We fit lifting equipment into steel service centres, each job for one customer's hall. Operators there turn narrow strip coils by hand, and we want a column-mounted, hand-guided pneumatic balancing arm with a vacuum gripper to do the lifting.

1. Load: coils up to 150 kg, tightly wound and strapped, 950 to 1,100 mm outside, 508 mm bore. Only the upper face can be reached. Changing coil size must need only spanners.
2. Coils are picked up flat and set down flat or on edge. The 90° turn takes 6 s at most.
3. Reach: 2,000 mm from column axis to coil centre at every working height, over 270°.
4. Heights: upper face of a flat coil 100 to 1,200 mm above the floor; centre of a coil on edge 600 to 1,400 mm.
5. Room: 3,500 mm under the ceiling. Nothing may swing more than 1,000 mm behind the column axis, on the side away from the coil.
6. Floor: 250 mm concrete, up to 5 mm per metre out of level. The foot fits in a 700 mm circle. Whole machine up to 900 kg.
7. One operator moves the balanced coil with 150 N at most, and lifts at 12 m/min or more. Let go, the arm stays put against 75 N at full reach.
8. If air, vacuum or power fails, the coil is held for 5 minutes, with an audible warning, and can still be lowered. If the coil is lost, the arm rises 200 mm at most. A hanging coil cannot be released. EN 13155 and EN 14238 apply; hold twice the load.
9. Supplies: air at 0.6 MPa; 400 V three-phase, 1.1 kW; working vacuum 0.6 bar. Site fitters know pneumatics, not programmable controls.
10. Duty: 300 lifts a day, indoors, 5 to 40 °C, with oil film and dust on the coils.
11. Volume: 60 a year. The maker is a steel fabrication and machining shop. It has no foundry or press tools, and can face end flanges only on weldments up to 950 mm long.

---

**What a coil on edge does to the arm**

A flat coil hangs under the wrist. On edge, its face stands 324 mm in front of the tilt pin, so the arm must be rigid; a rope would swing. At full reach I estimate 9.2 kNm of overturning at the column. The 219 x 5 mm column tube sees about 80 MPa at its hand hole, before its gussets help.

**Height without heavy guiding**

A carriage on a tall column would take that moment on rollers. At 600 mm apart they carry 15 kN each, and 1 % rolling resistance already costs 300 N, twice the allowed hand force. I use a parallelogram instead: two links 175 mm apart and 1,340 mm long keep the elbow axis vertical. From −20° to +40° they give 1,320 mm of travel. A 1,100 mm link would give 1,083 mm, short of the 1,100 mm needed. A 1,200 mm forearm brings reach to 2,540 mm level and 2,226 mm at the top.

**One air pressure for the whole lift**

A counterweight alone would need (150 + 275) × 1,340 / 737 = 773 kg, counting an estimated 275 kg of arm beyond the links. That breaks the mass limit and is wrong as soon as the coil is set down. So six cast-iron discs, 141 kg together, take part of the dead weight and air takes the rest.

Two 140 mm cylinders pull the tail down with 14.6 kN at 0.5 MPa, or 5.8 kNm on a 400 mm lever. The load needs (425 × 1.34 − 141 × 0.737) × 9.81 = 4.6 kNm, plus a little for the links. With the rod eyes 20 mm above the link's centre line, the lever divided by the cosine of the lift angle stays between 396 and 405 mm up to +35°. One pressure therefore balances the coil within about 40 N. At +40° the figure falls to 388 mm and the error grows to about 110 N.

**When air, vacuum or coil is lost**

Losing the coil leaves 150 × 9.81 × 1.34 / 0.4 = 4.9 kN of surplus pull. Each cylinder has a spring-applied 7.5 kN rod lock against rising, so either one holds alone. Burst valves in the ports and a lock-up valve trap the air against sinking. The release button gets air only with "empty" selected and low cylinder pressure, which above about 20 kg means that the coil has been set down. A whistle has its own 7 l receiver, since 2 l would last it only a minute and a half. All logic is pneumatic, as the site's fitters need.

**Gripping a wound face**

Three foam-edged pads, each a 94° arc, enclose about 0.23 m². At 60 kPa they pull 13.8 kN, nine times the coil's weight. One full ring, sized for the 950 mm coil, would leave the outer turns of an 1,100 mm coil ungripped; the arcs slide out on three bars and are held by three screws each. Rubber rests 15 mm thick stop the 20 mm foam from being crushed. Screens of 0.25 mm mesh keep grit out of the valves; finer dust still needs a filter there. The mast is a sealed tube, so it doubles as a 4.4 l vacuum reservoir behind a check valve.

**Turning it**

One cylinder beside the mast would twist the clevis, so two of 125 mm bore straddle it. Their lever is 120 mm at the upright end, giving 12.3 kN × 0.12 = 1.5 kNm against about 0.65 kNm from coil and gripper. The turn uses 245 of 250 mm of stroke. Piloted check valves hold the angle, and a screw in the mast sets 90°.

**Three swivels turned by hand**

Slew, elbow and wrist have no drive. Each has two taper roller bearings back to back on a hollow spindle. At the slew, 9.2 kNm over 122 mm between bearing middles is at most 75 kN each, under half the static rating of a 90 x 160 mm bearing. The elbow carries about 4.6 kNm with the coil on edge, or 102 MPa in the bare 100 x 100 x 4 mm forearm tube; 6 mm doublers lower that at the joint. Slew and elbow end on polyurethane buffers, the wrist on a screw head.

For parking, V-belts pulled by 63 mm air cylinders grip grooved drums. A disc and caliper would hold too, but the caliper needs room on both faces of the disc; the belt needs only a grooved ring no wider than the flanges. The slew should hold 220 Nm, or 87 N at full reach. Setting all three takes an estimated 0.4 l of air at 5 bar, so their 2 l bottle falls by 0.4 × 5 / 2 = 1 bar, and nothing bleeds it.

**Links that are twisted**

With the elbow bent, the forearm twists each link with up to 2.3 kNm. Both are closed 80 x 100 x 4 mm sections, and 8 mm doublers carry the twist from three of the four pivot bosses into the tubes' corners; at the fourth the tail plates do it. Pivots run on greased needle bearings on 40 mm pins of ground C45; the needles need them hardened, which the model doesn't specify yet.

**Steel for sixty a year**

Plates are laser-cut, tubes sawn, bosses and spindles turned, and the frames welded, mostly in S355. Counterweights are slices of continuously cast bar, so no pattern is needed. The head weldment is 922 mm high and can be faced after welding; only then is the slew stop's striker welded on, which hangs 90 mm lower. Forearm and mast are too long, so their flanges get levelling screws; they are then shimmed and bolted. Spring pins make the setting repeatable. The elbow disc and wrist drum are 7075 aluminium to save weight out on the arm.

**Air and vacuum past the joints**

Supply air enters through a rotary union and a 16 mm hose in the slew spindle's 25 mm bore. Vacuum runs in two fixed pipes joined by loops of 32 mm hose. Signal tubes share one conduit, anchored at both ends and clipped between. The slew stops keep the outer hoses from winding up.

**Putting it up and looking after it**

Four jack screws set the column plumb before it is grouted; eight M20 studs are bonded 170 mm deep. Slew unit, head and fork follow, then links, cylinders, forearm and mast, then the discs one by one at 23.5 kg each, gripper, valves and hoses. The swivels have grease nipples. The lift's regulator, lowering valve and lock-up valve sit in one train in the cabinet, and a needle valve lets the cylinders down for service.

**Check against the brief**

1. Load: 5.8 kNm against about 4.8 needed, met by estimate. Coil sizes depend on centring the gripper within about 20 mm, for which it still needs a guide, because the pads' inner edge lies only 1 mm outside the bore: as set for 950 mm they hold every size, and they move out for the larger ones. Changeover is nine screws.
2. Turn in 6 s: 5 s expected, to be tested.
3. Reach met: 2,226 mm at worst. Slew met: 310°.
4. Heights met: 26 to 1,345 mm flat, on edge from the coil's own radius above the floor to 1,670 mm.
5. Ceiling met: about 3.1 m with the hose loop. Space behind the column met: 900 mm.
6. Foot met: 597 mm across corners. Levelling is provided for. The corner studs pull 9.2 × 0.269 / 0.217 = 11 kN each, to be checked against the concrete's strength class, which the buyer must give. Mass: adding up the pieces gives about 820 kg, to be weighed; the catches and other additions may weigh 80 kg together at most, and lift, tilt and slew must be worked out again with them.
7. Hand force: 40 N of imbalance within the working heights with a 150 kg coil, friction to be tested; missed for much lighter coils until the "loaded" regulator and the take-up valve in the cabinet are reset. One regulator on the handle must set both, and the lowering valve must stay shut while the cylinders' pressure is well above that setting, or a heavy coil drops fast. Lift speed: 15 m/min expected, to be tested. Parking: missed on letting go, because the brake lever stays where it was put; the handle needs a valve that parks the arm when released. Sideways 87 N expected once the operator has set the brake lever, to be tested. The lift has no brake of its own while it is in balance, so the lever also shuts the lock-up valve and sets the rod locks. These keep the arm from rising; against sinking it rests on trapped air. There 75 N put 75 × 1.34 / 0.4 = 251 N on the rods, and at the top of the lift the air under a coil gives 251 × 397 / (0.51 × 29,200) = 6.7 mm, or 22 mm at the coil; the empty arm gives about 34 mm. Whether that counts as staying put is to be asked of the buyer; if not, the rod locks must hold both ways, with a hand release.
8. Holding flat, met: 13.8 kN, or 6.9 kN at −30 kPa, against 2.9 kN for twice the load. On edge, twice the load needs a friction coefficient of 0.21 at full vacuum and 0.43 at −30 kPa, doubtful on oil and to be tested. The 5 minutes are at risk: about 13 l of evacuated space going from −60 to −30 kPa admits only 3.9 l of air, so a leak above 0.8 l/min fails. Each bar therefore needs a catch that closes under a lifted coil's rim before it can tilt; the three must hold twice the coil without vacuum, and make the gripper heavier. The model that follows has neither these catches nor the other changes asked for here, and all of them hold up its release. Rise after losing the coil: 150 mm expected, to be tested. The release lock is provided, but a hanging coil under about 20 kg can pass for one that has been set down. The release button must first bleed the cylinders slowly below the pressure that the empty arm needs, which a hanging coil prevents, and only then free the coil; to be tested flat and on edge. Warning expected for coils over about 20 kg, while lighter ones need an alarm signal other than cylinder pressure: the whistle sounds when the pump's vacuum fades under a load, and also when the supply air falls below 4.5 bar. Its 7 l at 6 bar last 7 × 6 / 8 = 5.3 minutes at 8 l/min; how loud it still is at the end is to be tested. After an air failure the coil can be lowered only through the needle valve in the cabinet, to be tested. Compliance with both standards is to be tested.
9. Supplies met: about 0.41 of 0.6 MPa for the lift, 0.6 bar of vacuum, a 400 V motor of 1.1 kW.
10. Duty: wear on oily, dusty coils and at 5 to 40 °C to be tested; weld fatigue and bearing life to be worked out.
11. Processes suit the shop, and the 922 mm head its 950 mm limit; how the links' bearing seats stay true through welding is to be worked out.

One more question and one trade-off remain. The brakes only park: a loaded arm at 0.5 m/s runs on about 0.6 m. The buyer must say whether that is safe on letting go, or the brakes must be stronger; with 150 N from the operator it stops within 87 × 0.6 / (87 + 150) = 0.22 m. And with the elbow folded beyond about 134°, handle and bars would touch the head or cabinet, so its stops stand at 125°: the lug on its barrel fans out by 25° to each side. So wide a lug would bar two of the forearm's screws, so it has a 22 mm opening for each. Stops at 125° still let the coil within 1.2 m of the column.

design.py (build123d, millimetres) builds the pieces and their assembly, and ends with product, the parts list, where each made piece names the folder of its shop programs. Its other words: bodies: what moves as one, the first standing still; joins: how the copies of a body hold; joints: a tree, each at 0 in the pose drawn; stops: copies that meet at the end of a range; loops: pins that close a linkage; cables: drawn only; order: each copy with the way it comes from, and how far; show: about six seconds of the product at work; stands: false if it is held, hung or bolted down; mounted: what a wall, door or bench holds; carries: the load of its use; yearly: how many are made in a year; spec: the ratings, loads, sizes and flows of such a product; drives: what moves each axis; tools: tool points with their payload. Part 1 of 6:

FILE: design.py
"""Column-mounted pneumatic balancing manipulator with a tilting three-pad vacuum gripper."""

import math
from types import SimpleNamespace as Sizes

from build123d import *


# ---------------------------------------------------------------- axes and pose
PIVOT_Z, PIVOT_GAP, LINK = 1692, 175, 1340  # top pivot, spacing of the two links, their length
FOREARM, TILT_Z = 1200, 960
LIFT_POSE, ELBOW_POSE, WRIST_POSE = 6.5, 66.5, 56.5  # from level, from straight, from the forearm
LIFT_DOWN, LIFT_UP, TILT_UP = -20, 40, 90
PAYLOAD_KG, SUPPLY_MPA, VACUUM_BAR = 150, 0.5, 0.6

# ---------------------------------------------------------------- threads and fits
PITCH = {4: 0.7, 5: 0.8, 6: 1, 8: 1.25, 10: 1.5, 12: 1.75, 16: 2, 20: 2.5}
CLEAR = {4: 4.5, 5: 5.5, 6: 6.6, 8: 9, 10: 11, 12: 13.5, 16: 17.5, 20: 22}
HEAD_D = {4: 7, 5: 8.5, 6: 10, 8: 13, 10: 16, 12: 18, 16: 24}  # ISO 4762
KEY = {4: 3, 5: 4, 6: 5, 8: 6, 10: 8, 12: 10, 16: 14}
NUT = {5: (8, 4.7), 8: (13, 6.8), 10: (16, 8.4), 12: (18, 10.8), 16: (24, 14.8), 20: (30, 18)}  # ISO 4032: flats, height
BOLT_HEAD = {10: 6.4, 12: 7.5, 16: 10}  # ISO 4017
G18, G14, G12, G34 = Sizes(d=9.73, pitch=0.907), Sizes(d=13.16, pitch=1.337), Sizes(d=20.96, pitch=1.814), Sizes(d=26.44, pitch=1.814)  # ISO 228 pipe threads
WELD_FIT, WELD_CHAMFER, PILOT_FIT, SLIP_FIT, END_PLAY, LEAD_IN = 0.4, 2, 0.1, 0.02, 1, 1
SHAFT_FIT, SEAT_FIT = 0.02, 0.04  # rolling bearings: k6 on the shaft, P7 in the housing
WALL, TUBE_R = 4, 8  # of the hollow sections
SET_SCREW = 10  # length of the M8 screws that lock the cylinders' pins
INSERT = Sizes(hole=18, long=26, thread=17.5)  # blind, for M8 screws in a hollow section
SOCKET, PORT_HOLE = (32, 15), 22  # DIN 2986 half socket G3/4, welded over a hole
LOCATOR = Sizes(d=8, wall=1.5, chamfer=0.6, slot=1, long=24, wrist=40)  # ISO 8752 spring pins, which place and clock the flanges
NIPPLE = Sizes(d=8, pitch=1, long=5.5, thread=8)  # DIN 71412 A, between the bearings at the back of each barrel

# ---------------------------------------------------------------- column
BASE_SIDE, BASE_T, BASE_CORNER, BASE_TURN, BASE_DRAIN = 440, 20, 30, 45, 196
ANCHOR_PITCH, ANCHOR_HIGH = 190, 55
BASE_JACK = Sizes(circle=460, turn=33, long=50)  # four M16 screws set the slew axis plumb before the plate is grouted
COLUMN_D, COLUMN_WALL, COLUMN_TOP = 219, 5, 225
GUSSET_T, GUSSET_FOOT, GUSSET_TOP, GUSSETS = 8, 200, 140, 6
BIG_FLANGE_T, COLUMN_FLANGE_D, COLUMN_CIRCLE, COLUMN_TURN, FORK_CIRCLE, BOLTS = 20, 330, 290, -13, 280, 6
INLET_Z, INLET_TURN, INLET_SOCKET, INLET_HOLE, INLET_OUT = 80, 120, (26.6, 34), 27, 20  # DIN 2986 socket G1/2 at the column's back
INLET_PIPE, INLET_BORE, INLET_THREAD, UNION_HIGH = 100, 15, 13, 52  # the pipe carries a rotary union on the slew axis
HAND_HOLE, HAND_HOLE_Z, HAND_HOLE_TURN, FORK_HAND_HOLE = 80, 112, 60, 130  # for both ends of the supply hose

# ---------------------------------------------------------------- swivels; z = 0 is the seat of the spindle's head
# Each has a pair of ISO 355 taper roller bearings, back to back
BIG = Sizes(bore=90, od=160, width=32.5, cone=30, cup=26, roller=16.4, rollers=21, apex=-231.2, span=90, shoulder=150,
            head_d=130, head=38, pilot_d=60, pilot=14, screw=16, circle=92, thread=26, length=214, neck=186,
            nut_d=120, nut=16, washer=1.75, washer_d=108, teeth_d=126, tab=10, keyway=12, grease_ring=0.5)  # DIN 981 KM18, DIN 5406 MB18
SMALL = Sizes(bore=70, od=125, width=26.25, cone=24, cup=21, roller=12.9, rollers=20, apex=-179.9, span=62, shoulder=112,
              head_d=100, head=28, pilot_d=48, pilot=20, screw=12, circle=74, thread=18, length=158, neck=156,
              nut_d=92, nut=12, washer=1.5, washer_d=85, teeth_d=98, tab=8, keyway=10, grease_ring=0)  # KM14, MB14
KEYWAY_DEEP, NUT_SLOT = 4, (4, 9)  # for the tab washer's inner and outer tabs
GREASE_RING_D = 156  # keeps the grease in the slew's lower bearing
RACE_ANGLE, ROLLER_ANGLE = 16, 14.15
SPINDLE_BORE, SPINDLE_SCREWS, SPINDLE_PITCH, SPINDLE_ROOT, RELIEF_W, RELIEF_DEEP = 25, 8, 2, 1.6, 5, 1.6
RUN_GAP, SEAL_W, SEAL_SUNK = 2, 12, 1
SLEW_Z, SLEW_DISC_D, SLEW_DISC_T, SLEW_SPIGOT, SLEW_CIRCLE = 417, 296, 20, 6, 265
# The slew's spindle screws are class 12.9, at 84 to 130 kN each: the joint stays shut to 13.8 kN m, and the tilted load at full reach gives 9.2
SLEW_WASHER = (30, 17, 3)  # their hardened washers, ISO 7089, lie on the disc's spigot
HEAD_SEAT_D, HEAD_SEAT_DEEP = 300, 2  # the disc's seat in the head plate, cut after welding
SWIVEL_FLANGE_D, FLANGE_T, SWIVEL_CIRCLE, ELBOW_DISC_T = 280, 15, 240, 23
COUNTERBORE, WRIST_SEAT = 20, 25  # the wrist's spindle screws' heads, and the metal under them
ELBOW_WASHER, FOREARM_BORE, KNUCKLE_BORE = (24, 13, 2.5), 100, 80  # their hardened washers, ISO 7089, lie in the forearm flange's bore
ELBOW_RISE = 145  # from the top pivot of the elbow bracket to the underside of its flange
WRIST_DROP, WRIST_SPACER_T, WRIST_DRUM_T, SPACER_BORE, RECESS = 100, 17, 40, 100, 5
SLEW_BARREL = Sizes(swivel=BIG, d=190, to_flange=172, flange=BIG_FLANGE_T, pilot=8, flare=12, nipple=127, nipple_turn=77, drum_r=130, drum_w=34, belt=90)
ELBOW_BARREL = Sizes(swivel=SMALL, d=160, to_flange=143, flange=FLANGE_T, pilot=4, flare=0, nipple=102, nipple_turn=120, drum_r=110, drum_w=26, belt=70)
WRIST_BARREL = Sizes(swivel=SMALL, d=180, to_flange=127, flange=FLANGE_T, pilot=4, flare=0, nipple=90, nipple_turn=45)
FLARE_RIM = 12  # the leg of the fillet weld to the slew flange, which covers the rim all round and runs the flare out

# ---------------------------------------------------------------- swivel stops
# Slew and elbow: a welded striker with a buffer on each side meets a lug on the barrel. The loaded arm brings 50 J at 0.5 m/s
BUFFER = Sizes(d=50, long=40, stud=15, thread=17.5)
STOP_T, STOP_TIP, STOP_ROOT, STRIKER_DEEP, EAR_LAND = 25, 30, 70, 45, 10
SLEW_STOP = Sizes(barrel=SLEW_BARREL, swing=155, lug=27, over_drum=15, reach=190, striker=100, r=172, top=SLEW_DISC_T - HEAD_SEAT_DEEP, high=90, fan=0)  # the range lies about the pump's hose
ELBOW_STOP = Sizes(barrel=ELBOW_BARREL, swing=125, lug=210, over_drum=6, reach=170, striker=30, r=160, top=ELBOW_DISC_T, high=90, fan=25)  # from 134 the handle could touch the cabinet
LUG_WAY = 22  # two openings in the elbow's lug, for the forearm's screws over it
WRIST_STOP, STOP_OUT, STOP_THREAD, LUG_W, LUG_LONG, LUG_HIGH, LUG_GAP = 30, 14, 23, 25, 16, 20, 5  # the head of an M16 screw meets a lug: 14 J, 21 kN

# ---------------------------------------------------------------- band brakes
BELT_W, BELT_INNER, BELT_T, BELT_BEND, GROOVE_DEEP = 13, 8, 8, 48, 10  # V-belt, ISO 4184 section A, and the radius of its back where it leaves the block
BRAKE_OUT, BRAKE_ROD_OUT, WRIST_BRAKE_TURN = 143, 17, -45  # drum's rim to the cylinder's rear face; applied, with 8 mm of stroke to release and 17 for wear
BRAKE = Sizes(side=75.5, long=74, holes=56.5, rod=16, flats=13, nose=8, cap=16.4, port=8.2)  # ISO 21287, 63 x 25: 1.4 kN at 0.5 MPa, and up to 1.9 kN in the belt
BAND = Sizes(high=20, long=29, rear=24, flank=40, slope=48, stud=35, in_rod=13, nut=5)  # a wedge on the unguided rod; the belt's ends lie on its flanks
GRIP = Sizes(wide=15, thick=8, teeth=10, tooth=1.15, bite=2, screws=(7, 17, 27), thread=8.5)  # a toothed clamp, with three M4 screws through the belt
BRACKET_T, BRACKET_R, BRACKET_W, BRACKET_LONG, BRACKET_FOOT, BRACKET_SLOT, BRACKET_DROP = 8, 15, 95, 160, 64, 80, 108
BRACKET_HOLES = [(49, -28), (49, 28)]
BRAKE_ARM_T, BRAKE_ARM_W, BRAKE_ARM_UP, BRAKE_PLATE_LONG = 10, 80, 69, 125
DRIVER_WAY = 16  # a notch in the arm, under one of the wrist's screws

# ---------------------------------------------------------------- head and fork
HEAD_PLATE_R, HEAD_PLATE_T, SHELF_END, SHELF_W = 175, 20, 435, 280
RIB_T, RIB_HIGH, RIB_NOSE, RIB_SLOPE_AT = 15, 120, 105, 300
SHELF_GUSSET, SHELF_GUSSET_T, SHELF_GUSSET_X = 60, 10, 350
FOOT_X, FOOT_Z, FOOT_BOSS_D, FOOT_PIN, FOOT_SET_AT = 400, 522, 46, 25, 32
HEAD_RING_T, HEAD_RING_BORE, HEAD_RING_PLAY = 8, 120, 4  # enters any tube within its tolerance, and is welded to the wall where the rib ends
FORK_Z, HEAD_FLANGE_D, LINE_HOLE, LINE_Z, LINE_TURN = 1357, 320, 25, 1290, -35
HEAD_FLANGE_BORE = 200  # the flange lies on the end of the tube
CHEEK_T, CHEEK_GAP, FORK_W, FORK_OVER, FORK_CUT = 15, 140, 190, 178, (28, 50)
FORK_BACK_T, FORK_BACK_X, FORK_BACK_HIGH, FORK_BACK_SHOULDER, FORK_BACK_NECK = 10, 95, 188, 100, 70
SADDLE_T, SADDLE_W, SADDLE_FACE, SADDLE_DEEP, SADDLE_HOLES, SADDLE_THREAD, SADDLE_APART = 15, 200, 120, 50, 170, 20, 316

# ---------------------------------------------------------------- parallelogram
LINK_W, LINK_H, LINK_OVER, LINK_STUB = 80, 100, 50, 60
SPARE_CLIPS = (-450, -1095)  # pairs of M6 threads in the upper link, for a second pipe
PIN_D, CAP_D, CAP_T, CAP_CHAMFER, CAP_THREAD, PIN_SHORT = 40, 76, 8, 1.5, 16, 0.4
BOSS_D, THRUST_D, THRUST_BORE, THRUST_T, THRUST_SUNK = 70, 62, 40.5, 3, 2  # the washers are bonded into the boss
NEEDLE = Sizes(od=50, long=30, roller=3, rollers=30, wall=2, rib=2.5, sunk=0.5)  # NK40/30; the boss is packed with grease, and the thrust washers are its gap seals
TAIL_T, TAIL_H, TAIL_NOSE, TAIL_NOSE_ROUND, WEIGHT_AT = 10, 160, 315, 65, 737
LEVER, EYE_UP = 400, 20  # with the foot's place they keep the cylinders' lever in step with the load's, so that one pressure balances the whole lift
EYE_BOSS_D, EYE_PIN, WASHER_D, WASHER_T, WASHER_THREAD = 50, 30, 44, 5, 18
WEIGHT_D, WEIGHT_T, WEIGHTS, WEIGHT_ROD, SPACER_D, SPACER_WALL = 260, 62, 3, (280, 400), 40, 8  # the rod reaches so far to the back and the front
LINK_DOUBLER, LINK_DOUBLER_T = LINK_H - TUBE_R, 8  # square plates between the cheeks, round each boss that no tail plate carries
ELBOW_CHEEK_W, ELBOW_CHEEK_UNDER, ELBOW_CUT, WEB_T = 170, 135, (26, 42), 6
BALANCE = Sizes(bore=140, stroke=400, side=156, body=610, cap=56, pin=65, collar_d=62, collar=54, rod=32, nose=125, y=90, eye_w=70, ties=124, foot=16)
ROD_LOCK = 54  # of the barrel's length, under the front cap: a spring sets it against the rod going in, and air frees it
BURST_VALVE = Sizes(flats=27, long=32, test=8, turn=-30)  # its test port lies on the cylinder's side of the poppet
ROD_THREAD, ROD_THREAD_LONG, ROD_NUT, ROD_FREE = 27, 54, 13.5, 19  # ISO 15552 rod end, M27 x 2
ROD_EYE = Sizes(head=70, wide=25, ball=50.8, ball_w=37, long=110, neck=40, flats=41)  # ISO 8139

# ---------------------------------------------------------------- forearm
FOREARM_W, DOUBLER_T, DOUBLER_LONG, KNUCKLE_SLOPE, KNUCKLE_GUSSET, CAP_SHEET, CONDUIT_HOLE = 100, 6, 290, 35, 45, 4, 46
KNUCKLE_HOLES = (75, 128)  # the conduit's, front and back, over the flange
# Levelling screws only set a flange: it is then shimmed, they are eased, and the bolts clamp on the shims
FOREARM_JACK_TURNS, KNUCKLE_JACK_TURNS = (30, 90, 142, 218, 270, 330), (60, 120, 180, 240, 300)
PIPE_D, PIPE_WALL, PIPE_R, PIPE_LEG = 33.7, 3.2, 52, 104
LINK_PIPE, LINK_CLIPS = (-228, -1120), (-345, -1000)
FOREARM_PIPE, FOREARM_CLIPS = (-290, -1050), (-494, -921)
PIPE_PAD, CLIP_HOLES, CLIP_T = (24, 80, 8), 62, 2
HOSE_D, CUFF_LONG, CONDUIT_D = 42, 36, 28.5
CONDUIT_FITTING = Sizes(d=32, pitch=1.5, hole=32.5, thread=11, flats=36, hexagon=7, long=32, seat=8, bore=24, nut=5)  # its claws lock in the corrugation
CONDUIT_TAB, CONDUIT_TAB_Y = Sizes(long=95, wide=30, t=8, hole=80), 520  # one behind the crosshead and one under the handle's beam
CONDUIT_CLIP = Sizes(wide=15, wall=3, leg=2, reach=24, tail=8)  # DIN 3016
BACK_CLIPS = (LINK_CLIPS[0], -LINK / 2, LINK_CLIPS[1])  # the conduit runs behind the lower link
TAIL_PIECE = Sizes(thread=12, hexagon=9, flats=36, long=47)

# ---------------------------------------------------------------- mast and tilt
MAST_W, TILT_BOSS_D, TILT_FLAT, TILT_GAP = 80, 130, 50, 130
TILT_BOSS_HOLE, TILT_BOSS_CIRCLE, TILT_BOSS_TURNS = 25, 86, (180, 225, 270, 315, 360)  # lightening holes behind the cheeks, clear of the mast's seat
BUSH = Sizes(od=44, long=26, flange=53, wall=2)
MAST_INLET_Z, MAST_OUTLET_Z, TILT_STOP_Z, TILT_STOP_LONG = 1718, 1162, 1127, 140
STOP_INSERT = Sizes(hole=28, long=MAST_W, thread=35)  # through both walls of the mast
STOP_PAD = (50, 46, 10)  # carries the stalled cylinders' 10 kN from the stop screw into the bar's side walls, at 100 MPa
BAR_W, BAR_R, TUBE_CAP_T, CROSSHEAD_LONG, CROSSHEAD_Z = 50, 8, 3, 290, 1717
TILT = Sizes(bore=125, stroke=250, side=136, body=410, cap=38, pin=45, collar_d=60, collar=20, rod=32, nose=32, x=128, y=150, z=1690, ties=110)
CROSSHEAD_GUSSET = Sizes(high=200, toe=6, back=90, deep=68, t=6)  # two plates round the crosshead, in line with the mast's side walls
CYLINDER_LUG_T, CYLINDER_LUG_R, LUG_PIN, EAR_T = 25, 24, 25, 15
TIE_THREAD = 20
ROD_FORK = Sizes(side=55, gap=30, long=110, slot=54, over=38)  # ISO 8140
CRANK, CRANK_SHAFT, HORN_R, CHEEK_R, CHEEK_FOOT = (130, 115), 30, 36, 68, 150
CLEVIS_DROP, HUB_SIDE, HUB_T, STIFFENER_LONG = 149, 240, 12, 180
HUB_BOLTS = [(x, y) for x in (-103, 103) for y in (-100, 0, 102)]
HUB_JACKS, HUB_PINS = [(-103, 55), (103, 55)], [(-48, 105), (48, 105)]
VALVE_BRACKET = Sizes(t=5, r=6, z=1550, leg=92, long=170, wide=70, lip_from=72, lip=52, holes=(-38, -72), valve=121, valve_holes=(24, 42), sensor=40)

# ---------------------------------------------------------------- gripper
BAR_TURNS, BAR_ROOT, BAR_TIP, BAR_PORT = (270, 30, 150), 14.5, 622, 170
HUB_FLOOR_D, HUB_FLOOR_T = 220, 4
CLAMP_W, CLAMP_H, CLAMP_WALL, CLAMP_LONG, CLAMP_AT, CLAMP_OVER, CLAMP_PITCH, CLAMP_BOLTS = 60, 150, 4, 130, 360, 20, 45, 90
CLAMP_R, REST_D = 6, 20  # the sleeve's corners, and the spacers that the bar lies on
PAD_OUTER, PAD_INNER, PAD_ARC, PAD_T, PAD_CORNER, PAD_PORT_TURN = 450, 255, 94, 6, 8, -26
FOAM_T, FOAM_W = 20, 25
PAD_SCREEN = Sizes(d=24, rim=2, mesh=0.6, hole=2.4, pitch=3)  # under each pad's hose tail
PAD_REST_D, PAD_REST_T, PAD_REST_TURNS = 36, 15, (-37, -17, 17, 37)  # the load lies on these, and squeezes the foam by a quarter

# ---------------------------------------------------------------- handle and cabinet
HANDLE_D, HANDLE_WALL, HANDLE_R, HANDLE_W, HANDLE_H, HANDLE_Y, HANDLE_Z, HANDLE_GAP = 28, 2.5, 56, 500, 340, 620, 1257, 1
BEAM_W, BEAM_WALL, HANDLE_PLATE, HANDLE_HOLES = 40, 3, (130, 66, 10), (102, 42)
SHEET_T, SHEET_R, GROMMET_HOLE, GROMMET_WALL = 1.5, 2, 36, 3.5
BOX, BOX_X, BOX_Z, STUB_D, STUB_SHORT, STUB_APART, BOX_SCREWS, BOX_CONDUIT = (95, 215, 76.5), -160, 1075, 20, 10.5, 110, 190, 58
PANEL_HOLE, GAUGE_HOLE, PANEL_VALVE, PANEL_STOP, PANEL_GAUGE = 22.5, 10, (34, 40, 44), (-22, 66), (22, 66)
PANEL_VALVES = [(-22, 22), (-22, -22), (-22, -66), (22, -22), (22, -66)]  # grip, release, brake, load and tilt
CABINET, CABINET_Z, DOOR_DEEP, DOOR_GAP = (320, 425, 144.5), 918, 20, 0.5
CONDUIT_AT, THIN_TUBES_Z, BRAKE_TUBES_AT = (-130, 80), 95, (85, 100)  # across, and out from the back
VENT, VENTS_X, VENT_Z = (70, 6), (-110, -90, -70, -50), 75  # in the floor, for the valves' exhaust and the whistle
HINGE_D, HINGE_LONG, HINGE_OUT, HINGES, HINGE_PIN = 12, 60, 10, (-45, 95), (6, 50)
LOCK_AT, CAM_AT, CAM_LONG, CAM_SLOT, CAM_SLOT_OVER = (108, 8), 27, 53, (31, 4.4), 10  # the slot ends just over the cam, which swings down
NAME_PLATE, NAME_PLATE_AT, NAME_RIVETS = (210, 102, 1), (0, -118), (196, 88)
RIVET = Sizes(d=3.2, hole=3.3, head=6.7, crown=1.3, bulb=4.6, mandrel=2)
FILTER_AT, FILTER_HOLES = (-10, 80), 50  # up from the cabinet's middle, and out from its back
MOUNTING_PLATE, MOUNTING_SPACER, FOOT_T = (300, 370, 6), 8, 6
# The G1/2 valves are screwed end to end into a train, which stands between the supply's grommet and the cylinders'
TRAIN = Sizes(x=115, start=-140, high=48, nipple=12, bore=13, port=14, stud=11)
BRANCH, SUPPLY_FITTING, Y_FITTING = (34, 44, 34), Sizes(flats=27, d=26, long=32), Sizes(flats=24, long=42, apart=20)
REGULATOR, LINE_VALVE = Sizes(wide=66, long=66, head=60, top=100), Sizes(wide=42, long=63, head=38, top=84)
SETTER, PILOT_VALVE, SHUTTLE = (36, 40, 40), (80, 28, 34), (36, 16, 20)
SETTERS_AT = [(-116, -105), (-50, -105), (16, -105), (38, 146)]  # empty, loaded, brake and vent
PILOT_VALVES_AT = [(x, y) for x in (-95, 17) for y in (80, 44, 8, -28)]  # brake, memory, alarm, warning; rod lock, set-down, take-up, selector
SHUTTLES_AT = [*[(-36, y) for y in (110, 131, 152, 173)], (-110, 130), (-110, 107)]  # for the signals FREE, WIDE, OPEN and SENSE; parking and supply valve have the same size
RECEIVER_D, RECEIVER_LONG, RECEIVER_BOSS, RECEIVER_SIDE = 150, 500, 12, 120  # the whistle's air, for 5 minutes
BOTTLE = Sizes(d=90, long=360, wall=2, out=70, back=49, foot=3)  # the brakes' air, beside the receiver and on two of its screws

# ---------------------------------------------------------------- vacuum pump
PUMP_TURN, PUMP_Y, PUMP_AXIS_Z, PUMP_INLET_X, PUMP_INLET_Z, FILTER_D, FILTER_HIGH = 8, -410, 140, 152, 300, 148, 100
OIL_BOX, OIL_BOX_X, OIL_BOX_Y = (398, 180, 268), 64, -160
MOTOR_D, MOTOR_FACE, MOTOR_LONG = 196, -150, 270
OIL_DRAIN, RATING_PLATE, RATING_PLATE_AT, FILTER_DIMPLE, FILTER_CLIPS = (125, 42), (200, 80, 0.8), (78, -20), 60, (30, 150, 270)


def ring(circle, count, start=0):
    return [(circle / 2 * math.cos(math.radians(start + 360 * k / count)), circle / 2 * math.sin(math.radians(start + 360 * k / count))) for k in range(count)]


def spokes(radius, *turns):
    return [(radius * math.cos(math.radians(turn)), radius * math.sin(math.radians(turn))) for turn in turns]


def grid(across, up):
    return [(x * across / 2, y * up / 2) for x in (-1, 1) for y in (-1, 1)]


def corner_holes(size):
    """Two, across a G1/2 valve's body."""
    return [(side * (size.wide / 2 - 5), side * (size.long / 2 - 6)) for side in (-1, 1)]


def nut_seat(s):
    """From a spindle's head to the far face of its second bearing."""
    return s.head + 2 * s.width + s.span


def stop_z(stop):
    """The height of the lug's middle and of the buffers, from the spindle's head."""
    return stop.barrel.drum_w / 2 - stop.barrel.belt + stop.over_drum + STOP_T / 2


def buffer_seats(stop):
    """On a striker that stands on +x; each buffer meets the lug squarely at its end of the swing."""
    return [Rot(0, 0, side * (180 - stop.swing - stop.fan)) * Pos(stop.r, -side * (STOP_TIP / 2 + BUFFER.long), stop_z(stop)) * Rot(-90 * side, 0, 0) for side in (-1, 1)]


# ---------------------------------------------------------------- sizes that follow from those above
ELBOW_X, ELBOW_PIVOT_Z = -LINK * math.cos(math.radians(LIFT_POSE)), PIVOT_Z + LINK * math.sin(math.radians(LIFT_POSE))
HEAD_Z = SLEW_Z + SLEW_DISC_T - HEAD_SEAT_DEEP + HEAD_PLATE_T  # top of the head plate
COLUMN_LONG, HEAD_TUBE_LONG = COLUMN_TOP - BIG_FLANGE_T - BASE_T, FORK_Z - BIG_FLANGE_T - HEAD_Z
ELBOW_Z = ELBOW_PIVOT_Z + ELBOW_RISE + 2 * FLANGE_T + ELBOW_BARREL.to_flange
FOREARM_Z = ELBOW_Z + ELBOW_DISC_T + FLANGE_T + FOREARM_W / 2
WRIST_TOP = FOREARM_Z - FOREARM_W / 2 - WRIST_DROP - FLANGE_T  # underside of the forearm's wrist flange
WRIST_Z = WRIST_TOP - WRIST_SPACER_T - FLANGE_T - WRIST_BARREL.to_flange
MAST_TOP, MAST_FOOT = WRIST_Z - WRIST_DRUM_T - FLANGE_T, TILT_Z + TILT_FLAT
MAST_LONG = round(MAST_TOP - MAST_FOOT, 1)
HUB_Z = TILT_Z - CLEVIS_DROP - 2 * HUB_T  # top of the bars
PAD_Z = HUB_Z + CLAMP_OVER - CLAMP_H - PAD_T  # underside of the pad plates
PIN_LONG, TILT_PIN_LONG = CHEEK_GAP + 2 * CHEEK_T - PIN_SHORT, TILT_GAP + 2 * CHEEK_T - PIN_SHORT
BOSS_LONG, TILT_BOSS_LONG = CHEEK_GAP - 2 * (THRUST_T - THRUST_SUNK) - END_PLAY, TILT_GAP - 2 * BUSH.wall - END_PLAY
EYE_BOSS_LONG, FOOT_BOSS_LONG = 2 * BALANCE.y - ROD_EYE.ball_w, 2 * BALANCE.y - BALANCE.eye_w - END_PLAY
EYE_PIN_LONG, FOOT_PIN_LONG = 2 * BALANCE.y + ROD_EYE.ball_w - PIN_SHORT, 2 * BALANCE.y + BALANCE.eye_w + END_PLAY
LUG_PIN_LONG, CRANK_SHAFT_LONG = CYLINDER_LUG_T + 2 * EAR_T + 2 * END_PLAY, 2 * TILT.x + ROD_FORK.side + END_PLAY
EYE_X = LEVER * math.cos(math.radians(LIFT_POSE)) + EYE_UP * math.sin(math.radians(LIFT_POSE))
EYE_Z = PIVOT_Z - LEVER * math.sin(math.radians(LIFT_POSE)) + EYE_UP * math.cos(math.radians(LIFT_POSE))
CRANK_SLOPE = math.degrees(math.atan2(CRANK[1], CRANK[0]))
BLOCK_BACK = BRAKE_OUT - BRAKE.long - BRAKE.nose - BRAKE_ROD_OUT - BAND.nut  # from the drum's rim
BALANCE_OUT = math.hypot(EYE_X - FOOT_X, EYE_Z - FOOT_Z) - BALANCE.pin - BALANCE.body - BALANCE.nose - ROD_FREE - ROD_EYE.long
TILT_SPAN = math.hypot(TILT.y - CRANK[0], TILT.z - TILT_Z - CRANK[1])
KNUCKLE_HIGH = WRIST_DROP + FOREARM_W - FOREARM_W / 2 * math.tan(math.radians(KNUCKLE_SLOPE)) - CAP_SHEET  # on its axis
BEAM_LONG = HANDLE_Y - MAST_W / 2 - HANDLE_PLATE[2]
STUB_REACH = BOX_X - BOX[0] / 2 + HANDLE_W / 2  # from the box to the middle of the handle's tube
WRIST_SWING = 180 - math.degrees(math.asin((HEAD_D[16] + LUG_W) / 2 / (WRIST_BARREL.d / 2 + STOP_OUT)))

ANCHORS = [(x * ANCHOR_PITCH, y * ANCHOR_PITCH) for x in (-1, 0, 1) for y in (-1, 0, 1) if x or y]
BASE_JACKS = ring(BASE_JACK.circle, 4, BASE_JACK.turn)
COLUMN_BOLTS, FORK_BOLTS, SLEW_BOLTS = ring(COLUMN_CIRCLE, BOLTS, COLUMN_TURN), ring(FORK_CIRCLE, BOLTS, 30), ring(SLEW_CIRCLE, BOLTS, 30)
COLUMN_PINS, FORK_PINS, SWIVEL_PINS = spokes(COLUMN_CIRCLE / 2, COLUMN_TURN + 90), spokes(FORK_CIRCLE / 2, 60, 120), spokes(SWIVEL_CIRCLE / 2, 15, 105)
SWIVEL_BOLTS, KNUCKLE_JACKS = ring(SWIVEL_CIRCLE, BOLTS, 30), spokes(SWIVEL_CIRCLE / 2, *KNUCKLE_JACK_TURNS)
FOREARM_BOLTS, FOREARM_JACKS = ring(SWIVEL_CIRCLE, BOLTS), spokes(SWIVEL_CIRCLE / 2, *FOREARM_JACK_TURNS)
MAST_BOLTS, MAST_JACKS = FOREARM_BOLTS, SWIVEL_BOLTS
BIG_SCREWS, SMALL_SCREWS = ring(BIG.circle, SPINDLE_SCREWS), ring(SMALL.circle, SPINDLE_SCREWS)
WRIST_STOPS = spokes(WRIST_BARREL.d / 2 + STOP_OUT, WRIST_STOP)
TILT_BOSS_HOLES = spokes(TILT_BOSS_CIRCLE / 2, *TILT_BOSS_TURNS)
SHELF_HOLES = [(SLEW_BARREL.drum_r + BRAKE_OUT + x, y) for x, y in BRACKET_HOLES]
FOREARM_HOLES = [(-ELBOW_BARREL.drum_r - BRAKE_OUT - x, y) for x, y in BRACKET_HOLES]
BRAKE_HOLES, CABINET_HOLES = grid(BRAKE.holes, BRAKE.holes), grid(SADDLE_HOLES, SADDLE_APART)
CAM_SLOT_Y, CAM_SLOT_Z = CAM_SLOT_OVER - CAM_SLOT[0] / 2 - LOCK_AT[1], CABINET[2] + DOOR_GAP + DOOR_DEEP - CAM_AT + 0.2
DOOR_RIVETS = [(NAME_PLATE_AT[0] + x, NAME_PLATE_AT[1] + y) for x, y in grid(*NAME_RIVETS)]
SPARE_THREADS = [(x, side * CLIP_HOLES / 2) for x in SPARE_CLIPS for side in (-1, 1)]
REST_Z = CLAMP_H - CLAMP_OVER - BAR_W - REST_D / 2
CLAMP_SCREWS, PAD_SCREWS = (-CLAMP_PITCH, 0, CLAMP_PITCH), (-CLAMP_PITCH, CLAMP_PITCH)
PAD_PORT, PAD_HOLES = spokes(CLAMP_AT, PAD_PORT_TURN)[0], [(CLAMP_AT + x, 0) for x in PAD_SCREWS]
PAD_RESTS = PAD_HOLES + spokes((PAD_OUTER + PAD_INNER) / 2, *PAD_REST_TURNS)  # the first two seal the screws' holes
VALVE_SCREWS = [(x + side * (size[0] / 2 + 7), y) for size, places in ((SETTER, SETTERS_AT), (PILOT_VALVE, PILOT_VALVES_AT), (SHUTTLE, SHUTTLES_AT))
                for x, y in places for side in (-1, 1)]
REGULATOR_Y = TRAIN.start + BRANCH[1] + REGULATOR.long / 2
LOWERING_Y = REGULATOR_Y + (REGULATOR.long + LINE_VALVE.long) / 2 + TRAIN.nipple
LOCK_UP_Y = LOWERING_Y + LINE_VALVE.long + TRAIN.nipple
TRAIN_SCREWS = [(TRAIN.x + x, middle + y) for size, middle in ((REGULATOR, REGULATOR_Y), (LINE_VALVE, LOWERING_Y), (LINE_VALVE, LOCK_UP_Y)) for x, y in corner_holes(size)]
PLATE_Z = SHEET_T + MOUNTING_SPACER + MOUNTING_PLATE[2]  # its face, from the cabinet's back
TRAIN_AT = (TRAIN.x, PLATE_Z + TRAIN.high / 2)
TOP_GROMMETS, BOTTOM_GROMMETS = [(TRAIN.x, THIN_TUBES_Z), TRAIN_AT], [BRAKE_TUBES_AT, TRAIN_AT]

UP, DOWN = (Align.CENTER, Align.CENTER, Align.MIN), (Align.CENTER, Align.CENTER, Align.MAX)
FLIP, TO_FRONT, TO_BACK, TO_RIGHT, TO_LEFT = Rot(180, 0, 0), Rot(90, 0, 0), Rot(-90, 0, 0), Rot(0, 90, 0), Rot(0, -90, 0)
ACROSS = Location(Plane.YZ)  # a plate's x to y, its y up, its thickness to x
FLANKS = [side * Pos(0, BAND.rear / 2, 0) * Rot(0, 0, 180 - BAND.slope) * TO_FRONT for side in (Pos(), FLIP)]  # of a band block: x along the belt, z outward


# ================================================================ features that many pieces share
def holes(places, d):
    """Round holes through the sketch in hand."""
    with Locations(*places):
        Circle(d / 2, mode=Mode.SUBTRACT)


def drill_depth(d, depth):
    return depth + 1.5 * PITCH[d] + 0.5


def tapped(d, depth):
    """A blind thread down from each place in hand, with the tap drill's run-on and point."""
    core = (d - PITCH[d]) / 2
    Cylinder(d / 2, depth, align=DOWN, mode=Mode.SUBTRACT)
    Cylinder(core, drill_depth(d, depth), align=DOWN, mode=Mode.SUBTRACT)
    with Locations((0, 0, -drill_depth(d, depth))):
        Cone(0, core, core / math.tan(math.radians(59)), align=DOWN, mode=Mode.SUBTRACT)


def rims(part, d=None, z=None):
    """The round edges about the z axis, of that diameter and at that height."""
    return [e for e in part.edges().filter_by(GeomType.CIRCLE) if math.hypot(e.arc_center.X, e.arc_center.Y) < 1e-3 and abs(e.normal().Z) > 0.99
            and (d is None or abs(2 * e.radius - d) < 1e-3) and (z is None or abs(e.arc_center.Z - z) < 1e-3)]


def hollow_section(wide, high, wall, radius):
    with BuildSketch() as section:
        RectangleRounded(wide, high, radius)
        RectangleRounded(wide - 2 * wall, high - 2 * wall, radius - wall, mode=Mode.SUBTRACT)
    return section.sketch


def folded_angle(foot, leg, t, r):
    """The section of a sheet folded square: its outer corner is the origin, the foot runs to +x and the leg to -y."""
    with BuildSketch() as section:
        Polygon((0, 0), (0, -leg), (t, -leg), (t, -t), (foot, -t), (foot, 0), align=None)
        fillet(section.vertices().sort_by_distance((t, -t, 0))[0], r)
        fillet(section.vertices().sort_by_distance((0, 0, 0))[0], r + t)
    return section.sketch


def folded_pan(wide, high, deep):
    """A sheet with four sides folded up to +z; the corners stay open by the bend's radius."""
    corner = SHEET_R + SHEET_T
    with BuildPart() as pan:
        for plane, across, along in ((Plane.XZ, wide, high), (Plane.YZ, high, wide)):
            with BuildSketch(plane) as channel:
                Rectangle(across, deep, align=(Align.CENTER, Align.MIN))
                fillet(channel.vertices().group_by(Axis.Y)[0], corner)
                with Locations((0, SHEET_T)):
                    Rectangle(across - 2 * SHEET_T, deep, align=(Align.CENTER, Align.MIN), mode=Mode.SUBTRACT)
                fillet(channel.vertices().filter_by_position(Axis.Y, SHEET_T - 0.1, SHEET_T + 0.1), SHEET_R)
            extrude(amount=along / 2 - corner, both=True)
    return pan.part


def round_flange(d, t, bore, *patterns):
    with BuildPart() as flange:
        with BuildSketch():
            Circle(d / 2)
            if bore:
                Circle(bore / 2, mode=Mode.SUBTRACT)
            for places, hole in patterns:
                holes(places, hole)
        extrude(amount=t)
    return flange.part


def sleeve(d, bore, long, lead_in=0):
    with BuildPart() as tube:
        Cylinder(d / 2, long, align=UP)
        Cylinder(bore / 2, long, align=UP, mode=Mode.SUBTRACT)
        if lead_in:
            chamfer(rims(tube), lead_in)
    return tube.part


def tapped_pin(d, long, thread, depth):
    """A ground pin about its middle, tapped at both ends."""
    with BuildPart() as pin:
        Cylinder(d / 2, long)
        chamfer(rims(pin), LEAD_IN)
        with Locations(Pos(0, 0, long / 2), FLIP * Pos(0, 0, long / 2)):
            tapped(thread, depth)
    return pin.part


def blind_insert(size, thread):
    """Hangs below z = 0. Its chamfer is welded full and dressed flush, so that no screw opens the tube."""
    with BuildPart() as insert:
        Cylinder((size.hole - WELD_FIT) / 2, size.long, align=DOWN)
        chamfer(rims(insert, z=0), WELD_CHAMFER)
        tapped(thread, size.thread)
    return insert.part


def corner_gusset(leg, t):
    with BuildPart() as gusset:
        with BuildSketch():
            Polygon((8, 0), (leg, 0), (leg, 6), (6, leg), (0, leg), (0, 8), align=None)
        extrude(amount=t)
    return gusset.part


# ================================================================ column
def make_base_plate():
    with BuildPart() as plate:
        with BuildSketch() as outline:
            Rectangle(BASE_SIDE, BASE_SIDE)
            fillet(outline.vertices(), BASE_CORNER)
            holes(ANCHORS, CLEAR[20])
            holes(BASE_JACKS, 16)
            holes([(0, 0)], BASE_DRAIN)
        extrude(amount=BASE_T)
    return plate.part


def make_column_tube():
    with BuildPart() as tube:
        add(sleeve(COLUMN_D, COLUMN_D - 2 * COLUMN_WALL, COLUMN_LONG))
        with Locations(Rot(0, 0, INLET_TURN) * Pos(0, 0, INLET_Z - BASE_T) * TO_RIGHT):
            Cylinder(INLET_HOLE / 2, COLUMN_D, align=UP, mode=Mode.SUBTRACT)  # air inlet
        with Locations(Rot(0, 0, HAND_HOLE_TURN) * Pos(0, 0, HAND_HOLE_Z - BASE_T) * TO_RIGHT):
            Cylinder(HAND_HOLE / 2, COLUMN_D, align=UP, mode=Mode.SUBTRACT)
    return tube.part


def make_column_gusset():
    root, snipe = COLUMN_D / 2, 12
    with BuildPart() as gusset:
        with BuildSketch():
            Polygon((root + snipe, 0), (GUSSET_FOOT, 0), (GUSSET_FOOT, snipe), (GUSSET_TOP, COLUMN_LONG), (root + snipe, COLUMN_LONG),
                    (root, COLUMN_LONG - snipe), (root, snipe), align=None)
        extrude(amount=GUSSET_T)
    return gusset.part


def make_column_flange():
    return round_flange(COLUMN_FLANGE_D, BIG_FLANGE_T, BIG.neck, (COLUMN_BOLTS, 16), (COLUMN_PINS, LOCATOR.d))


# ================================================================ swivels
def belt_groove(radius, z):
    taper = (BELT_W - BELT_INNER) / 2 / BELT_T
    mouth, floor = BELT_W / 2, BELT_W / 2 - taper * GROOVE_DEEP
    with BuildSketch(Plane.XZ) as groove:
        Polygon((radius - GROOVE_DEEP, z - floor), (radius, z - mouth), (radius + 1, z - mouth), (radius + 1, z + mouth), (radius, z + mouth),
                (radius - GROOVE_DEEP, z + floor), align=None)
    return groove.sketch


def nipple_seat(b):
    return Rot(0, 0, b.nipple_turn) * Pos(b.d / 2, 0, -b.nipple) * TO_RIGHT


def barrel(b):
    """A swivel's housing: two bearing seats with a shoulder between them, and a neck for its flange."""
    s, end = b.swivel, b.to_flange + b.flange + b.pilot
    with BuildPart() as housing:
        with Locations((0, 0, -RUN_GAP)):
            Cylinder(b.d / 2, b.to_flange - RUN_GAP, align=DOWN)
            Cylinder((s.neck - PILOT_FIT) / 2, end - RUN_GAP, align=DOWN)
        if b.flare:
            with BuildSketch(Plane.XZ):
                with Locations((0, -b.to_flange)):
                    Rectangle(b.d / 2 + b.flare, FLARE_RIM + b.flare, align=(Align.MIN, Align.MIN))
                holes([(b.d / 2 + b.flare, FLARE_RIM + b.flare - b.to_flange)], 2 * b.flare)
            revolve(axis=Axis.Z)
        Cylinder(s.shoulder / 2, end, align=DOWN, mode=Mode.SUBTRACT)
        Cylinder((s.od - SEAT_FIT) / 2, s.head + s.width, align=DOWN, mode=Mode.SUBTRACT)
        with Locations((0, 0, -s.head - s.width - s.span)):
            Cylinder((s.od - SEAT_FIT) / 2, end, align=DOWN, mode=Mode.SUBTRACT)
        chamfer(rims(housing, z=-RUN_GAP) + rims(housing, z=-end), LEAD_IN)
        with Locations(nipple_seat(b)):
            Cylinder(NIPPLE.d / 2, NIPPLE.thread, align=DOWN, mode=Mode.SUBTRACT)
            Cylinder((NIPPLE.d - NIPPLE.pitch) / 2, b.d / 2, align=DOWN, mode=Mode.SUBTRACT)
    return housing.part


def brake_drum(b):
    """A ring about the middle of its belt's groove, welded onto the barrel."""
    with BuildPart() as drum:
        Cylinder(b.drum_r, b.drum_w)
        Cylinder((b.d + WELD_FIT) / 2, b.drum_w, mode=Mode.SUBTRACT)
        chamfer(rims(drum), LEAD_IN)
        revolve(belt_groove(b.drum_r, 0), Axis.Z, mode=Mode.SUBTRACT)
    return drum.part


def keyway_slot(s):
    """The length of a slot about the spindle's end, half of which is the keyway: it runs out in the thread's relief."""
    return 2 * (s.length - nut_seat(s) + RELIEF_W - 1)


def spindle(s):
    """Hollow, with a head that carries the seal, one seat for both cones, and a fine thread with a keyway for the shaft nut and its tab washer."""
    with BuildPart() as shaft:
        Cylinder(s.head_d / 2, s.head, align=DOWN)
        Cylinder(s.bore / 2, s.length, align=DOWN)
        Cylinder((s.bore + SHAFT_FIT) / 2, nut_seat(s), align=DOWN)
        Cylinder((s.pilot_d - PILOT_FIT) / 2, s.pilot, align=UP)
        fillet(rims(shaft, s.bore + SHAFT_FIT, -s.head), SPINDLE_ROOT)
        chamfer(rims(shaft, s.head_d) + rims(shaft, z=s.pilot), LEAD_IN)
        chamfer(rims(shaft, z=-s.length), RELIEF_DEEP)
        with Locations((0, 0, -nut_seat(s))):
            add(sleeve(s.bore + 2, s.bore - 2 * RELIEF_DEEP, RELIEF_W), mode=Mode.SUBTRACT)
        Hole(SPINDLE_BORE / 2)
        chamfer(rims(shaft, SPINDLE_BORE), LEAD_IN)
        with PolarLocations(s.circle / 2, SPINDLE_SCREWS):
            tapped(s.screw, s.thread)
        with BuildSketch(Plane.YZ.offset(s.bore / 2)):
            with Locations((0, -s.length)):
                SlotOverall(keyway_slot(s), s.keyway, rotation=90)
        extrude(amount=KEYWAY_DEEP, both=True, mode=Mode.SUBTRACT)
    return shaft.part


def make_slew_barrel():
    return barrel(SLEW_BARREL)


def make_elbow_barrel():
    return barrel(ELBOW_BARREL)


def make_slew_drum():
    return brake_drum(SLEW_BARREL)


def make_elbow_drum():
    return brake_drum(ELBOW_BARREL)


def make_wrist_barrel():
    return barrel(WRIST_BARREL)


def make_slew_spindle():
    return spindle(BIG)


def make_swivel_spindle():
    return spindle(SMALL)


def make_slew_flange():
    return round_flange(COLUMN_FLANGE_D, BIG_FLANGE_T, BIG.neck + WELD_FIT, (COLUMN_BOLTS, CLEAR[16]), (COLUMN_PINS, LOCATOR.d))


def make_swivel_flange():
    return round_flange(SWIVEL_FLANGE_D, FLANGE_T, SMALL.neck + WELD_FIT, (SWIVEL_BOLTS, CLEAR[12]), (SWIVEL_PINS, LOCATOR.d))


def make_stop_lug():
    with BuildPart() as lug:
        Box(LUG_LONG, LUG_W, LUG_HIGH, align=(Align.MIN, Align.CENTER, Align.MIN))
    return lug.part


def buffer_lug(stop):
    """Points to +x, with its root on the barrel."""
    root, neck = stop.barrel.d / 2, stop.r - BUFFER.d / 2 - 3
    flank = [(0, STOP_ROOT / 2), (root, STOP_ROOT / 2), (neck, STOP_TIP / 2), (stop.reach, STOP_TIP / 2)]
    side = [(p.X, p.Y) for p in [(Rot(0, 0, stop.fan) * Pos(x, y)).position for x, y in flank]]  # each flank is turned outward by the fan
    with BuildPart() as lug:
        with BuildSketch():
            Polygon(*[(x, -y) for x, y in side], *side[::-1], align=None)
            holes([(0, 0)], stop.barrel.d + WELD_FIT)
        extrude(amount=STOP_T)
    return lug.part


def striker(stop):
    """A wedge about the spindle's head, with a buffer's thread in each flank."""
    seats = buffer_seats(stop)
    with BuildPart() as wedge:
        with Locations((seats[0].position.X, 0, stop.top)):
            Box(STRIKER_DEEP, stop.r, stop.high, align=DOWN)
        for seat in seats:
            split(bisect_by=Plane(seat), keep=Keep.BOTTOM)
        with Locations(*seats):
            tapped(10, BUFFER.thread)
    return wedge.part


def striker_ear(stop):
    """What a plate needs beyond its rim to carry the striker and its welds."""
    seat = buffer_seats(stop)[1].position
    flare = STRIKER_DEEP / 2 * math.tan(math.radians(180 - stop.swing - stop.fan))
    long = round(seat.X + STRIKER_DEEP / 2 + EAR_LAND)
    with BuildSketch() as ear:
        with Locations(Rot(0, 0, stop.striker) * Pos(long / 2, 0)):
            RectangleRounded(long, 2 * round(seat.Y + flare + EAR_LAND), EAR_LAND)
    return ear.sketch


def make_slew_lug():
    return buffer_lug(SLEW_STOP)


def make_elbow_lug():
    with BuildPart() as lug:
        add(buffer_lug(ELBOW_STOP))
        with Locations(*spokes(SWIVEL_CIRCLE / 2, *[ELBOW_POSE + turn - ELBOW_STOP.lug for turn in (120, 180)])):
            Hole(LUG_WAY / 2)
    return lug.part


def make_slew_striker():
    return striker(SLEW_STOP)


def make_elbow_striker():
    return striker(ELBOW_STOP)


def make_slew_disc():
    with BuildPart() as disc:
        Cylinder(SLEW_DISC_D / 2, SLEW_DISC_T, align=UP)
        Cylinder((BIG.head_d - WELD_FIT) / 2, SLEW_DISC_T + SLEW_SPIGOT, align=UP)
        Hole(BIG.pilot_d / 2)
        chamfer(rims(disc, SLEW_DISC_D) + rims(disc, BIG.pilot_d, 0) + rims(disc, z=SLEW_DISC_T + SLEW_SPIGOT), LEAD_IN)
        with Locations(*BIG_SCREWS, *SLEW_BOLTS):
            Hole(CLEAR[16] / 2)
    return disc.part


def make_elbow_disc():
    with BuildPart() as disc:
        add(sleeve(SWIVEL_FLANGE_D, SMALL.pilot_d, ELBOW_DISC_T, LEAD_IN))
        with Locations(*FOREARM_BOLTS, *SMALL_SCREWS):
            Hole(CLEAR[12] / 2)
        with Locations(*SWIVEL_PINS):
            Hole(LOCATOR.d / 2)
    return disc.part


def make_wrist_drum():
    """Hangs below z = 0, the seat of the spindle's head."""
    with BuildPart() as drum:
        Cylinder(SWIVEL_FLANGE_D / 2, WRIST_DRUM_T, align=DOWN)
        Hole(SMALL.pilot_d / 2)
        chamfer(rims(drum), LEAD_IN)
        revolve(belt_groove(SWIVEL_FLANGE_D / 2, -WRIST_DRUM_T / 2), Axis.Z, mode=Mode.SUBTRACT)
        with Locations(*MAST_BOLTS, *SMALL_SCREWS):
            Hole(CLEAR[12] / 2)
        with Locations(*[(x, y, -WRIST_SEAT) for x, y in SMALL_SCREWS]):
            Cylinder(COUNTERBORE / 2, WRIST_DRUM_T, align=DOWN, mode=Mode.SUBTRACT)  # counterbores
        with Locations(*SWIVEL_PINS):
            Hole(LOCATOR.d / 2)
        with Locations(*WRIST_STOPS):
            tapped(16, STOP_THREAD)
    return drum.part


def make_wrist_spacer():
    with BuildPart() as spacer:
        add(sleeve(SWIVEL_FLANGE_D, SPACER_BORE, WRIST_SPACER_T))
        Cylinder(SMALL.neck / 2, RECESS, align=UP, mode=Mode.SUBTRACT)  # centres the barrel
        chamfer(rims(spacer, z=0) + rims(spacer, z=WRIST_SPACER_T), LEAD_IN)
        with Locations(*SWIVEL_BOLTS):
            Hole(CLEAR[12] / 2)
        with Locations(*SWIVEL_PINS):
            Hole(LOCATOR.d / 2)
    return spacer.part

# ================================================================ brakes
def make_brake_bracket():
    with BuildPart() as bracket:
        extrude(Plane.XZ * folded_angle(BRACKET_FOOT, BRACKET_LONG, BRACKET_T, BRACKET_R), BRACKET_W / 2, both=True)
        with BuildSketch(Plane.YZ):
            with Locations((-BRAKE.holes / 2, -BRACKET_DROP), (BRAKE.holes / 2, -BRACKET_DROP)):
                SlotOverall(BRACKET_SLOT, CLEAR[8], rotation=90)
        extrude(amount=BRACKET_T, mode=Mode.SUBTRACT)
        with Locations(*BRACKET_HOLES):
            Hole(CLEAR[8] / 2)
    return bracket.part


def make_brake_arm():
    with BuildPart() as arm:
        with BuildSketch():
            Rectangle(SWIVEL_FLANGE_D / 2 + BRAKE_OUT + BRAKE_ARM_T, BRAKE_ARM_W, align=(Align.MIN, Align.CENTER))
            holes([(0, 0)], WRIST_BARREL.d + WELD_FIT)
            x, y = spokes(SWIVEL_CIRCLE / 2, -30 - WRIST_BRAKE_TURN)[0]
            with Locations((x, y + DRIVER_WAY)):
                SlotCenterToCenter(2 * DRIVER_WAY, DRIVER_WAY, rotation=90, mode=Mode.SUBTRACT)
        extrude(amount=BRAKE_ARM_T)
    return arm.part


def make_brake_plate():
    with BuildPart() as plate:
        with BuildSketch():
            with Locations((0, BRAKE_ARM_UP)):
                Rectangle(BRAKE_ARM_W + 6, BRAKE_PLATE_LONG, align=(Align.CENTER, Align.MAX))
            holes(BRAKE_HOLES, CLEAR[8])
        extrude(amount=BRAKE_ARM_T)
    return plate.part


def make_band_block():
    """Its rear face, x = 0, stands on the rod's nut. The belt's legs point at the rod's bush, so that their pull bends the rod little."""
    shoulder = (FLANKS[0] * Pos(BAND.flank, 0, 0)).position
    side = [(0, BAND.rear / 2), (shoulder.X, shoulder.Y), (-BAND.long, shoulder.Y)]
    middle = Pos(0, 0, BAND.high / 2)
    with BuildPart() as block:
        with BuildSketch():
            Polygon(*side, *[(x, -y) for x, y in side[::-1]], align=None)
        extrude(amount=BAND.high)
        with Locations(middle * TO_RIGHT):
            Hole(10 / 2)
        with Locations(*[middle * flank * Pos(x, 0, 0) for flank in FLANKS for x in GRIP.screws]):
            tapped(4, GRIP.thread)
    return block.part


def make_band_clamp():
    """Along x, with the tips of its teeth on y = 0."""
    points = 2 * GRIP.teeth
    with BuildPart() as clamp:
        with BuildSketch():
            Polygon(*[(BAND.flank * k / points, 0 if k % 2 else GRIP.tooth) for k in range(points + 1)], (BAND.flank, GRIP.thick), (0, GRIP.thick), align=None)
        extrude(amount=GRIP.wide)
        with Locations(*[Pos(x, 0, GRIP.wide / 2) * TO_BACK for x in GRIP.screws]):
            Hole(CLEAR[4] / 2)
    return clamp.part


# ================================================================ head
def make_head_plate():
    with BuildPart() as plate:
        with BuildSketch() as outline:
            Circle(HEAD_PLATE_R)
            Rectangle(SHELF_END, SHELF_W, align=(Align.MIN, Align.CENTER))
            fillet(outline.vertices().filter_by_position(Axis.X, 0, SHELF_END), 15)
            add(striker_ear(SLEW_STOP))
            holes([(0, 0)], BIG.head_d)
            holes(SLEW_BOLTS, CLEAR[16])
            holes(SHELF_HOLES, 8)
        extrude(amount=HEAD_PLATE_T)
        Cylinder(HEAD_SEAT_D / 2, HEAD_SEAT_DEEP, align=UP, mode=Mode.SUBTRACT)
    return plate.part


def make_head_tube():
    with BuildPart() as tube:
        add(sleeve(COLUMN_D, COLUMN_D - 2 * COLUMN_WALL, HEAD_TUBE_LONG))
        with Locations(Rot(0, 0, LINE_TURN) * Pos(0, 0, LINE_Z - HEAD_Z) * TO_RIGHT):
            Cylinder(LINE_HOLE / 2, COLUMN_D, align=UP, mode=Mode.SUBTRACT)
    return tube.part


def make_head_ring():
    return round_flange(COLUMN_D - 2 * COLUMN_WALL - HEAD_RING_PLAY, HEAD_RING_T, HEAD_RING_BORE)


def make_head_flange():
    return round_flange(HEAD_FLANGE_D, BIG_FLANGE_T, HEAD_FLANGE_BORE, (FORK_BOLTS, CLEAR[16]), (FORK_PINS, LOCATOR.d))


def make_shelf_rib():
    root = COLUMN_D / 2
    with BuildPart() as rib:
        with BuildSketch():
            Polygon((root + 45, 0), (SHELF_END, 0), (SHELF_END, RIB_NOSE), (RIB_SLOPE_AT, RIB_HIGH), (root, RIB_HIGH), (root, 20), align=None)
            holes([(FOOT_X, FOOT_Z - HEAD_Z)], FOOT_BOSS_D + WELD_FIT)
        extrude(amount=RIB_T)
    return rib.part


def make_shelf_gusset():
    return corner_gusset(SHELF_GUSSET, SHELF_GUSSET_T)


def make_foot_boss():
    with BuildPart() as boss:
        add(sleeve(FOOT_BOSS_D, FOOT_PIN, FOOT_BOSS_LONG, LEAD_IN))
        with Locations(Pos(0, 0, FOOT_BOSS_LONG / 2 + FOOT_SET_AT) * TO_RIGHT):
            Cylinder(8 / 2, FOOT_BOSS_D, align=UP, mode=Mode.SUBTRACT)  # set screw
    return boss.part


def make_saddle():
    with BuildPart() as saddle:
        with BuildSketch():
            with Locations((0, SADDLE_FACE)):
                Rectangle(SADDLE_W, SADDLE_DEEP, align=(Align.CENTER, Align.MAX))
            holes([(0, 0)], COLUMN_D + WELD_FIT)
        extrude(amount=SADDLE_T)
        with Locations(*[Pos(side * SADDLE_HOLES / 2, SADDLE_FACE, SADDLE_T / 2) * TO_BACK for side in (-1, 1)]):
            tapped(8, SADDLE_THREAD)
    return saddle.part


def make_fork_flange():
    return round_flange(HEAD_FLANGE_D, BIG_FLANGE_T, FORK_HAND_HOLE, (FORK_BOLTS, CLEAR[16]), (FORK_PINS, LOCATOR.d))


def cheek(wide, root, tip, cut):
    """A fork's cheek about its upper pivot, from the flange at root to the cut corners at tip."""
    back = tip - math.copysign(cut[1], tip)
    corners = [(-wide / 2, root), (wide / 2, root), (wide / 2, back), (wide / 2 - cut[0], tip), (cut[0] - wide / 2, tip), (-wide / 2, back)]
    with BuildPart() as plate:
        with BuildSketch():
            Polygon(*(corners if tip > root else corners[::-1]), align=None)
            holes([(0, 0), (0, -PIVOT_GAP)], PIN_D)
        extrude(amount=CHEEK_T)
        chamfer(plate.edges().filter_by(GeomType.CIRCLE), LEAD_IN)
    return plate.part


def make_fork_cheek():
    return cheek(FORK_W, FORK_Z + BIG_FLANGE_T - PIVOT_Z, FORK_OVER, FORK_CUT)


def make_fork_back():
    with BuildPart() as plate:
        with BuildSketch():
            Rectangle(CHEEK_GAP, FORK_BACK_SHOULDER, align=(Align.CENTER, Align.MIN))
            Rectangle(FORK_BACK_NECK, FORK_BACK_HIGH, align=(Align.CENTER, Align.MIN))
        extrude(amount=FORK_BACK_T)
    return plate.part


# ================================================================ parallelogram
def link_tube(over):
    """Along x, with the head's pivot at the origin and the elbow's at -LINK."""
    with BuildPart() as tube:
        extrude(Plane.YZ.offset(over) * hollow_section(LINK_W, LINK_H, WALL, TUBE_R), -(over + LINK + LINK_OVER))
        with Locations(TO_FRONT, Pos(-LINK, 0, 0) * TO_FRONT):
            Hole((BOSS_D + WELD_FIT) / 2)
    return tube.part


def make_upper_link_tube():
    with BuildPart() as tube:
        add(link_tube(LINK_OVER))
        with Locations(*[Pos(x, 0, z) * TO_FRONT for x, z in SPARE_THREADS]):
            Cylinder(6 / 2, LINK_W, align=UP, mode=Mode.SUBTRACT)
    return tube.part


def make_lower_link_tube():
    """The forearm twists it when the elbow is bent, so its section stays closed from boss to boss."""
    return link_tube(LINK_STUB)


def make_link_doubler():
    """Welded all round, it takes the link's twist from the boss into the tube's corners."""
    with BuildPart() as plate:
        with BuildSketch():
            RectangleRounded(LINK_DOUBLER, LINK_DOUBLER, LINK_DOUBLER_T)
            holes([(0, 0)], BOSS_D + WELD_FIT)
        extrude(amount=LINK_DOUBLER_T)
    return plate.part


def make_link_boss():
    bore = NEEDLE.od - SEAT_FIT
    with BuildPart() as boss:
        add(sleeve(BOSS_D, bore, BOSS_LONG))
        with Locations(Pos(0, 0, BOSS_LONG), FLIP):
            Cylinder((THRUST_D + WELD_FIT) / 2, THRUST_SUNK, align=DOWN, mode=Mode.SUBTRACT)
        chamfer(rims(boss, BOSS_D) + rims(boss, bore), LEAD_IN)
    return boss.part


def make_tail_plate():
    with BuildPart() as plate:
        with BuildSketch():
            with BuildLine():
                nose = TAIL_NOSE_ROUND - TAIL_NOSE
                Line((nose, -TAIL_H / 2), (WEIGHT_AT, -TAIL_H / 2))
                ThreePointArc((WEIGHT_AT, -TAIL_H / 2), (WEIGHT_AT + TAIL_H / 2, 0), (WEIGHT_AT, TAIL_H / 2))
                Line((WEIGHT_AT, TAIL_H / 2), (nose, TAIL_H / 2))
                ThreePointArc((nose, TAIL_H / 2), (-TAIL_NOSE, 0), (nose, -TAIL_H / 2))
            make_face()
            holes([(0, 0)], BOSS_D + WELD_FIT)
            holes([(LEVER, EYE_UP)], EYE_BOSS_D + WELD_FIT)
            holes([(WEIGHT_AT, 0)], CLEAR[20])
        extrude(amount=TAIL_T)
    return plate.part


def make_eye_boss():
    return sleeve(EYE_BOSS_D, EYE_PIN, EYE_BOSS_LONG, LEAD_IN)


def make_weight_spacer():
    return sleeve(SPACER_D, SPACER_D - 2 * SPACER_WALL, LINK_W)
